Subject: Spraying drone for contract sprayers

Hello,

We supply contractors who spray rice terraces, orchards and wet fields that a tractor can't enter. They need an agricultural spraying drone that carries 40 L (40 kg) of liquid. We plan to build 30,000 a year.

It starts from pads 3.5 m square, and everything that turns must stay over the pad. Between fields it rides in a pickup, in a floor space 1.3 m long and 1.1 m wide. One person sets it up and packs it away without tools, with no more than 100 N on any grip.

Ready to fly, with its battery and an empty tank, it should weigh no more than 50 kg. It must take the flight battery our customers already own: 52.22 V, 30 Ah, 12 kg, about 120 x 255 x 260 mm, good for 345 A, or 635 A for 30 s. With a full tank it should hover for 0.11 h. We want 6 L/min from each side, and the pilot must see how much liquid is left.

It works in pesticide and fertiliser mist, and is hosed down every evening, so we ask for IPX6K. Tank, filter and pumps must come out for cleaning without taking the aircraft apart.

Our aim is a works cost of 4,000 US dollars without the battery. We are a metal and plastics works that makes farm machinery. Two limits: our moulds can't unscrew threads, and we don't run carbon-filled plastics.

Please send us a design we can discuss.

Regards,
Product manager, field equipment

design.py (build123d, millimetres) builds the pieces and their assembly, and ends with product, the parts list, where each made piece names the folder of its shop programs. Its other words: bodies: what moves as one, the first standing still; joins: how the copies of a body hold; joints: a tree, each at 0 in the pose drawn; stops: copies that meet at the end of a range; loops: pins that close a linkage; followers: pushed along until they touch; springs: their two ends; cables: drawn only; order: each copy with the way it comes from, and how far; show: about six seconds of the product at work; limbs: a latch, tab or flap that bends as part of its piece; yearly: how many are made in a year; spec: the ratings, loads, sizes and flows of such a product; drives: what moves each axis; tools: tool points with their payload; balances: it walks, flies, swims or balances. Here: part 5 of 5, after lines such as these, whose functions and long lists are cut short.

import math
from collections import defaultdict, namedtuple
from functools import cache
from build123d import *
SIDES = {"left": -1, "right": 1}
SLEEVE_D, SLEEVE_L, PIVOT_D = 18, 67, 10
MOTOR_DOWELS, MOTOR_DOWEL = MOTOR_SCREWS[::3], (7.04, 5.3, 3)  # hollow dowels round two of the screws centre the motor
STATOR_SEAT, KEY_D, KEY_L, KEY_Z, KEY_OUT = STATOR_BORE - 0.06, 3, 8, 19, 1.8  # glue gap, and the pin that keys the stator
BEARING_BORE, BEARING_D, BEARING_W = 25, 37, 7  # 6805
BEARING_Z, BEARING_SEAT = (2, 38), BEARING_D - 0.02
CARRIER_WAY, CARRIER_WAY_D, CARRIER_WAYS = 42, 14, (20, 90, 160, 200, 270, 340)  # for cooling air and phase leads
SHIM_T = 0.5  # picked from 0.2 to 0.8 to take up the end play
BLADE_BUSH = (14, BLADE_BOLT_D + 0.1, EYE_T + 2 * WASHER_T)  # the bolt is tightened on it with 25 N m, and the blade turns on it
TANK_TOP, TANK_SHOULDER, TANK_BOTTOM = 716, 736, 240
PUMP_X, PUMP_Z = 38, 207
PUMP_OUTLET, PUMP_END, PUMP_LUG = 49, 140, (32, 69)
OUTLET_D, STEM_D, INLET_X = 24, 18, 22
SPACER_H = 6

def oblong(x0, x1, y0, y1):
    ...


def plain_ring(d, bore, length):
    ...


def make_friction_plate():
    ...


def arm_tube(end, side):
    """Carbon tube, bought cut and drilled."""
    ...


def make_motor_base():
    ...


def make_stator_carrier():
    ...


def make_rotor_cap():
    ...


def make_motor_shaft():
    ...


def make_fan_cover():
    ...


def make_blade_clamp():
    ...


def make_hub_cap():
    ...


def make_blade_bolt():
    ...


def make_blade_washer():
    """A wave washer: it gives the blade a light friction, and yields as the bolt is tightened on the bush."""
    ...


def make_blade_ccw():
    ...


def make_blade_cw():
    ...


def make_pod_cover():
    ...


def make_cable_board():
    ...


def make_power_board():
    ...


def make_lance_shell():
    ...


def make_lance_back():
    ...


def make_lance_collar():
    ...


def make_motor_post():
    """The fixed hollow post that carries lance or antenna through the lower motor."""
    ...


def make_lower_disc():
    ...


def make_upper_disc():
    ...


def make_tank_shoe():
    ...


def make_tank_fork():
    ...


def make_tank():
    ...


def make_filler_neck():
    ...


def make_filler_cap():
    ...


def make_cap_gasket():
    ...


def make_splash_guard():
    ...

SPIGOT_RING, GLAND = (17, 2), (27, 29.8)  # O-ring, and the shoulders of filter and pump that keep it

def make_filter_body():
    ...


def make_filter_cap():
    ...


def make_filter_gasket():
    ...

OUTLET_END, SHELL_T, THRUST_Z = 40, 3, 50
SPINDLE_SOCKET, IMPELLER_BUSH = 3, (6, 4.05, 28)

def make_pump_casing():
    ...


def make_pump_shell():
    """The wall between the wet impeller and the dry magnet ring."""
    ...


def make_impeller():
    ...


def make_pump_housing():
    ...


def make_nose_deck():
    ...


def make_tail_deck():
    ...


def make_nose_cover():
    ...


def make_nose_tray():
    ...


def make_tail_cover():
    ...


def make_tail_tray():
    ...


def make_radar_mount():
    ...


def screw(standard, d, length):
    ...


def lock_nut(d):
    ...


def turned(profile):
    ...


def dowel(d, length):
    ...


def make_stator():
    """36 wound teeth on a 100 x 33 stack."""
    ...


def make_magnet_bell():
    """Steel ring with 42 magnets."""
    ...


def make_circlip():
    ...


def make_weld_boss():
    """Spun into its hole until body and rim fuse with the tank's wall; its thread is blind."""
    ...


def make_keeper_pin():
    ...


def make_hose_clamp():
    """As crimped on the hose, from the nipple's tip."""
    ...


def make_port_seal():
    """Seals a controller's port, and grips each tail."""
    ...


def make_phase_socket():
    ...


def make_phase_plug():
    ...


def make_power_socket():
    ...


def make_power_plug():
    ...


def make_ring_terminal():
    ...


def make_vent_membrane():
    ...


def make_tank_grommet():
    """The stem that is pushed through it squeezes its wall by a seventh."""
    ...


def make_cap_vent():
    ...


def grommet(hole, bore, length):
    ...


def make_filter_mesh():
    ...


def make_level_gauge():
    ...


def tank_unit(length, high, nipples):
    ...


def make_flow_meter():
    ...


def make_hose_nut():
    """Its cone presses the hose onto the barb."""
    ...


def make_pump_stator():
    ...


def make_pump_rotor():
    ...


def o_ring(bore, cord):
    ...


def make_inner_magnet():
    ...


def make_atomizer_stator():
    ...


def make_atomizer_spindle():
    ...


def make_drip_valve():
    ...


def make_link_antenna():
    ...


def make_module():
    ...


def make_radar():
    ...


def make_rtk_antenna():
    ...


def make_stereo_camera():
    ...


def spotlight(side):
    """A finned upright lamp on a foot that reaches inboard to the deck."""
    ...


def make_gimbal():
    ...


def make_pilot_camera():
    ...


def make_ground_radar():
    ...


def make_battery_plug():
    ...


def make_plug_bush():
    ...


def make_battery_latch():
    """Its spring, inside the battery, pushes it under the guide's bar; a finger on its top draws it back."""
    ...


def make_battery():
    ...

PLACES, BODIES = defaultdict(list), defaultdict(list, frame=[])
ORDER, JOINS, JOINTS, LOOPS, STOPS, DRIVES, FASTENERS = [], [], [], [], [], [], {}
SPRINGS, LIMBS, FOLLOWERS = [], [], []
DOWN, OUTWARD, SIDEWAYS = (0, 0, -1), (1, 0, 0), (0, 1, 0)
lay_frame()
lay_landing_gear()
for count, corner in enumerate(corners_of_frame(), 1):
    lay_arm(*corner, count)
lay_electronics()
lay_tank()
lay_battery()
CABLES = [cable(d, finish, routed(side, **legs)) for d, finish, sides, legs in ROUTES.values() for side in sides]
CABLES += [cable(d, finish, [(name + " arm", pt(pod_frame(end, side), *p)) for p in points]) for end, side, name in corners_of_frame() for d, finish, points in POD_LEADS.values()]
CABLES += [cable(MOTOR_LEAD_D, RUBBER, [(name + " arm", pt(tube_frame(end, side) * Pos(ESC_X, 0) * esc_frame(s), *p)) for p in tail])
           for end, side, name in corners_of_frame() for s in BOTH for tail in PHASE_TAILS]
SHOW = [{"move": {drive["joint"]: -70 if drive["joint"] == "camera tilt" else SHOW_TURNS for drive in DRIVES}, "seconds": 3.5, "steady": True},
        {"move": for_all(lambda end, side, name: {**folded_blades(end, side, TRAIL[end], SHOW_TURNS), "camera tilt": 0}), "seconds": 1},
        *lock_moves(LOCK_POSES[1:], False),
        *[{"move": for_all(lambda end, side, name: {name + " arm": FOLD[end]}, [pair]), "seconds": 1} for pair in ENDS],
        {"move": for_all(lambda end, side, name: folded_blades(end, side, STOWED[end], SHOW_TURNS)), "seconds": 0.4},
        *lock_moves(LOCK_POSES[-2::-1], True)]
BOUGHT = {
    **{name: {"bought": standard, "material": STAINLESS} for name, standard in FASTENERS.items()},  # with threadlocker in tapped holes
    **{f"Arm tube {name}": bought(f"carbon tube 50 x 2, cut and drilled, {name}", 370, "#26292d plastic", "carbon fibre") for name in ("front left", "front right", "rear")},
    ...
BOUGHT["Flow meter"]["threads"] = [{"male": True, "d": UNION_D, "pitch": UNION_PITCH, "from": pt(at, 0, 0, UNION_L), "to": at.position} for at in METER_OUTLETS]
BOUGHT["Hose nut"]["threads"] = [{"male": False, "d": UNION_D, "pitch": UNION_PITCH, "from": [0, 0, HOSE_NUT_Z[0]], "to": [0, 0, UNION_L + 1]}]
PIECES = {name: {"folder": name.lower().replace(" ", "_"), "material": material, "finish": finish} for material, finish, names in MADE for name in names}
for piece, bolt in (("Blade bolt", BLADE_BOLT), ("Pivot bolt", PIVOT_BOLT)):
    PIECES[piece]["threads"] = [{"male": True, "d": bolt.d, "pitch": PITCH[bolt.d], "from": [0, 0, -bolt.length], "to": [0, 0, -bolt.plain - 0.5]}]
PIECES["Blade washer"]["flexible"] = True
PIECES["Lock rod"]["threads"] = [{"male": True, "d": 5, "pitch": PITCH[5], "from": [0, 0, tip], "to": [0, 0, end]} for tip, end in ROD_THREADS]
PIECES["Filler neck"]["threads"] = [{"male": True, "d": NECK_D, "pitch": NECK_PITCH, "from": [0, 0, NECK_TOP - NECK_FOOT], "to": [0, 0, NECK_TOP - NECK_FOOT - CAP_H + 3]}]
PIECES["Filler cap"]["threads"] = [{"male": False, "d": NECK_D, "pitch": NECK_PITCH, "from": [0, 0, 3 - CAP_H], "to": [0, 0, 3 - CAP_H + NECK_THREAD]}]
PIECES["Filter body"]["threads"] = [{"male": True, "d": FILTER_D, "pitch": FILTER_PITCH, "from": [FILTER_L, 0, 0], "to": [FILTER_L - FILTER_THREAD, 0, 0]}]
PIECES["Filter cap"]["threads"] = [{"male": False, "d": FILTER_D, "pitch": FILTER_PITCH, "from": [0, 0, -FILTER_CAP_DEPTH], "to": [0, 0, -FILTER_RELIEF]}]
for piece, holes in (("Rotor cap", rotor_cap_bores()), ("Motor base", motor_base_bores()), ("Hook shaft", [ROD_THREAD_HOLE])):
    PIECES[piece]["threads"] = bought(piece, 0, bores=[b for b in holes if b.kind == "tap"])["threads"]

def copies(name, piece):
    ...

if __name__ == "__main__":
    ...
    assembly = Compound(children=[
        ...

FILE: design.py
        *copies("Port seal", make_port_seal()),  # Port seal
        *copies("Phase socket", make_phase_socket()),  # Phase socket
        *copies("Phase plug", make_phase_plug()),  # Phase plug
        *copies("Stator carrier", make_stator_carrier()),  # Stator carrier
        *copies("Motor grommet", grommet(CARRIER_WAY_D - 0.4, 12.6, 4)),  # Motor grommet
        *copies("Stator", make_stator()),  # Stator
        *copies("Rotor cap", make_rotor_cap()),  # Rotor cap
        *copies("Motor shaft", make_motor_shaft()),  # Motor shaft
        *copies("Magnet bell", make_magnet_bell()),  # Magnet bell
        *copies("Bearing outer ring", plain_ring(BEARING_D, 29.4, BEARING_W)),  # Bearing outer ring
        *copies("Bearing inner ring", plain_ring(28.8, BEARING_BORE, BEARING_W)),  # Bearing inner ring
        *copies("Circlip", make_circlip()),  # Circlip
        *copies("Stator key", dowel(KEY_D, KEY_L)),  # Stator key
        *copies("Bearing spacer", plain_ring(28, BEARING_BORE + 0.1, BEARING_Z[1] - BEARING_Z[0] - BEARING_W)),  # Bearing spacer
        *copies("Shaft shim", plain_ring(28.6, BEARING_BORE + 0.1, SHIM_T)),  # Shaft shim
        *copies("Motor dowel", plain_ring(*MOTOR_DOWEL)),  # Motor dowel
        *copies("Motor base", make_motor_base()),  # Motor base
        *copies("Motor post", make_motor_post()),  # Motor post
        *copies("Pod cover", make_pod_cover()),  # Pod cover
        *copies("Friction plate", make_friction_plate()),  # Friction plate
        *copies("Lock pin", dowel(PIVOT_D, 80)),  # Lock pin
        *copies("Fan cover", make_fan_cover()),  # Fan cover
        *copies("Blade washer", make_blade_washer()),  # Blade washer
        *copies("Blade bush", plain_ring(*BLADE_BUSH)),  # Blade bush
        *copies("Blade CW", make_blade_cw()),  # Blade CW
        *copies("Blade clamp", make_blade_clamp()),  # Blade clamp
        *copies("Blade bolt", make_blade_bolt()),  # Blade bolt
        *copies("Hub cap", make_hub_cap()),  # Hub cap
        *copies("Blade CCW", make_blade_ccw()),  # Blade CCW
        *copies("Link antenna", make_link_antenna()),  # Link antenna
        *copies("Arm tube front right", arm_tube("front", 1)),  # Arm tube front right
        *copies("Arm tube rear", arm_tube("rear", -1)),  # Arm tube rear
        *copies("Lance back", make_lance_back()),  # Lance back
        *copies("Atomizer stator", make_atomizer_stator()),  # Atomizer stator
        *copies("Atomizer spindle", make_atomizer_spindle()),  # Atomizer spindle
        *copies("Drip valve", make_drip_valve()),  # Drip valve
        *copies("Hose clamp", make_hose_clamp()),  # Hose clamp
        *copies("Lance shell", make_lance_shell()),  # Lance shell
        *copies("Lance collar", make_lance_collar()),  # Lance collar
        *copies("Lower disc", make_lower_disc()),  # Lower disc
        *copies("Upper disc", make_upper_disc()),  # Upper disc
        *copies("Tail deck", make_tail_deck()),  # Tail deck
        *copies("Board spacer", plain_ring(6, 3.2, SPACER_H)),  # Board spacer
        *copies("Power board", make_power_board()),  # Power board
        *copies("Battery plug", make_battery_plug()),  # Battery plug
        *copies("Plug bush", make_plug_bush()),  # Plug bush
        *copies("Power socket", make_power_socket()),  # Power socket
        *copies("Power plug", make_power_plug()),  # Power plug
        *copies("Ring terminal", make_ring_terminal()),  # Ring terminal
        *copies("Tail cover", make_tail_cover()),  # Tail cover
        *copies("Cover insert", turned(oblong(2.5, 3, -6, 0))),  # Cover insert
        *copies("Tail tray", make_tail_tray()),  # Tail tray
        *copies("RTK antenna", make_rtk_antenna()),  # RTK antenna
        *copies("Nose deck", make_nose_deck()),  # Nose deck
        *copies("Cable board", make_cable_board()),  # Cable board
        *copies("Radio module", make_module()),  # Radio module
        *copies("Avionics module", make_module()),  # Avionics module
        *copies("Spray module", make_module()),  # Spray module
        *copies("Radar mount", make_radar_mount()),  # Radar mount
        *copies("Radar", make_radar()),  # Radar
        *copies("Stereo camera", make_stereo_camera()),  # Stereo camera
        *copies("Spotlight left", spotlight(-1)),  # Spotlight left
        *copies("Spotlight right", spotlight(1)),  # Spotlight right
        *copies("Nose cover", make_nose_cover()),  # Nose cover
        *copies("Vent membrane", make_vent_membrane()),  # Vent membrane
        *copies("Nose tray", make_nose_tray()),  # Nose tray
        *copies("Camera gimbal", make_gimbal()),  # Camera gimbal
        *copies("Pilot camera", make_pilot_camera()),  # Pilot camera
        *copies("Ground radar", make_ground_radar()),  # Ground radar
        *copies("Tank", make_tank()),  # Tank
        *copies("Filler neck", make_filler_neck()),  # Filler neck
        *copies("Tank shoe", make_tank_shoe()),  # Tank shoe
        *copies("Tank fork", make_tank_fork()),  # Tank fork
        *copies("Keeper pin", make_keeper_pin()),  # Keeper pin
        *copies("Weld boss", make_weld_boss()),  # Weld boss
        *copies("Tank grommet", make_tank_grommet()),  # Tank grommet
        *copies("Level gauge", make_level_gauge()),  # Level gauge
        *copies("Filter body", make_filter_body()),  # Filter body
        *copies("Filter mesh", make_filter_mesh()),  # Filter mesh
        *copies("Filter gasket", make_filter_gasket()),  # Filter gasket
        *copies("Filter cap", make_filter_cap()),  # Filter cap
        *copies("Pump shell", make_pump_shell()),  # Pump shell
        *copies("Pump spindle", dowel(4, 36 + SPINDLE_SOCKET)),  # Pump spindle
        *copies("Impeller", make_impeller()),  # Impeller
        *copies("Impeller bush", plain_ring(*IMPELLER_BUSH)),  # Impeller bush
        *copies("Inner magnet", make_inner_magnet()),  # Inner magnet
        *copies("Thrust washer", plain_ring(8, 4.1, 1)),  # Thrust washer
        *copies("Pump seal", o_ring(41, 2)),  # Pump seal
        *copies("Pump casing", make_pump_casing()),  # Pump casing
        *copies("Spigot seal", o_ring(*SPIGOT_RING)),  # Spigot seal
        *copies("Pump housing", make_pump_housing()),  # Pump housing
        *copies("Pump stator", make_pump_stator()),  # Pump stator
        *copies("Pump rotor", make_pump_rotor()),  # Pump rotor
        *copies("Outer magnet", plain_ring(36, 25.96, 33)),  # Outer magnet
        *copies("Flow meter", make_flow_meter()),  # Flow meter
        *copies("Hose nut", make_hose_nut()),  # Hose nut
        *copies("Spray adapter", tank_unit(30, 16, False)),  # Spray adapter
        *copies("Splash guard", make_splash_guard()),  # Splash guard
        *copies("Cap gasket", make_cap_gasket()),  # Cap gasket
        *copies("Filler cap", make_filler_cap()),  # Filler cap
        *copies("Cap vent", make_cap_vent()),  # Cap vent
        *copies("Battery", make_battery()),  # Battery
        *copies("Battery latch", make_battery_latch()),  # Battery latch
        *copies("Cap screw M4x10", screw("ISO4762", 4, 10)),  # Cap screw M4x10
        *copies("Cap screw M5x14", screw("ISO4762", 5, 14)),  # Cap screw M5x14
        *copies("Cap screw M5x30", screw("ISO4762", 5, 30)),  # Cap screw M5x30
        *copies("Cap screw M5x65", screw("ISO4762", 5, 65)),  # Cap screw M5x65
        *copies("Cap screw M6x95", screw("ISO4762", 6, 95)),  # Cap screw M6x95
        *copies("Nut M10", lock_nut(10)),  # Nut M10
        *copies("Nut M3", lock_nut(3)),  # Nut M3
        *copies("Nut M4", lock_nut(4)),  # Nut M4
        *copies("Nut M5", lock_nut(5)),  # Nut M5
        *copies("Nut M6", lock_nut(6)),  # Nut M6
        *copies("Screw M3x10", screw("ISO7380", 3, 10)),  # Screw M3x10
        *copies("Screw M3x12", screw("ISO7380", 3, 12)),  # Screw M3x12
        *copies("Screw M3x14", screw("ISO7380", 3, 14)),  # Screw M3x14
        *copies("Screw M3x6", screw("ISO7380", 3, 6)),  # Screw M3x6
        *copies("Screw M3x8", screw("ISO7380", 3, 8)),  # Screw M3x8
        *copies("Screw M4x10", screw("ISO7380", 4, 10)),  # Screw M4x10
        *copies("Screw M4x12", screw("ISO7380", 4, 12)),  # Screw M4x12
        *copies("Screw M4x14", screw("ISO7380", 4, 14)),  # Screw M4x14
        *copies("Screw M4x30", screw("ISO7380", 4, 30)),  # Screw M4x30
        *copies("Screw M4x40", screw("ISO7380", 4, 40)),  # Screw M4x40
        *copies("Screw M4x6", screw("ISO7380", 4, 6)),  # Screw M4x6
        *copies("Screw M4x8", screw("ISO7380", 4, 8)),  # Screw M4x8
        *copies("Screw M5x45", screw("ISO7380", 5, 45)),  # Screw M5x45
        *copies("Screw M5x8", screw("ISO7380", 5, 8)),  # Screw M5x8
        *copies("Screw M6x16", screw("ISO7380", 6, 16)),  # Screw M6x16
        *copies("Screw M6x40", screw("ISO7380", 6, 40)),  # Screw M6x40
        *copies("Screw M6x45", screw("ISO7380", 6, 45)),  # Screw M6x45
        *copies("Tapping screw 2.9x13", screw("TAPPING", 2.9, 13)),  # Tapping screw 2.9x13
    ])

product = {
    "name": "Coaxial crop spraying drone, 40 L",
    "yearly": 30000,
    "pieces": {**PIECES, **BOUGHT},
    "bodies": BODIES,
    "joins": JOINS,
    "joints": sorted(JOINTS, key=lambda joint: joint["on"] != "frame"),
    "loops": LOOPS,
    "stops": STOPS,
    "springs": SPRINGS,
    "limbs": LIMBS,
    "followers": FOLLOWERS,
    "drives": DRIVES,
    "tools": [{"on": "Tank-1", "at": [-40, 0, 560], "payload_kg": 40}],
    "balances": True,  # it flies
    "cables": CABLES,
    "order": ORDER,
    "show": SHOW,
    "spec": {"grams": 50000, "size": [None, None, 820], "volts": 52.22, "watts": 13000, "run_hours": 0.11,  # hovering with a full tank
             "ip": 56,  # IPX6K: gasketed controllers, sealed plugs and modules, varnished boards, membranes behind the vents
             "loads": [{"on": "Tank-1", "newtons": 400, "way": DOWN}],
             "flows": [{"of": "water", "bar": 1.5, "in": [PUMP_X + INLET_X, 0, TANK_BOTTOM + 2], "out": [PUMP_X + OUTLET_END - 2, side * PUMP_OUTLET, PUMP_Z], "bore": 5} for side in SIDES.values()]},
}
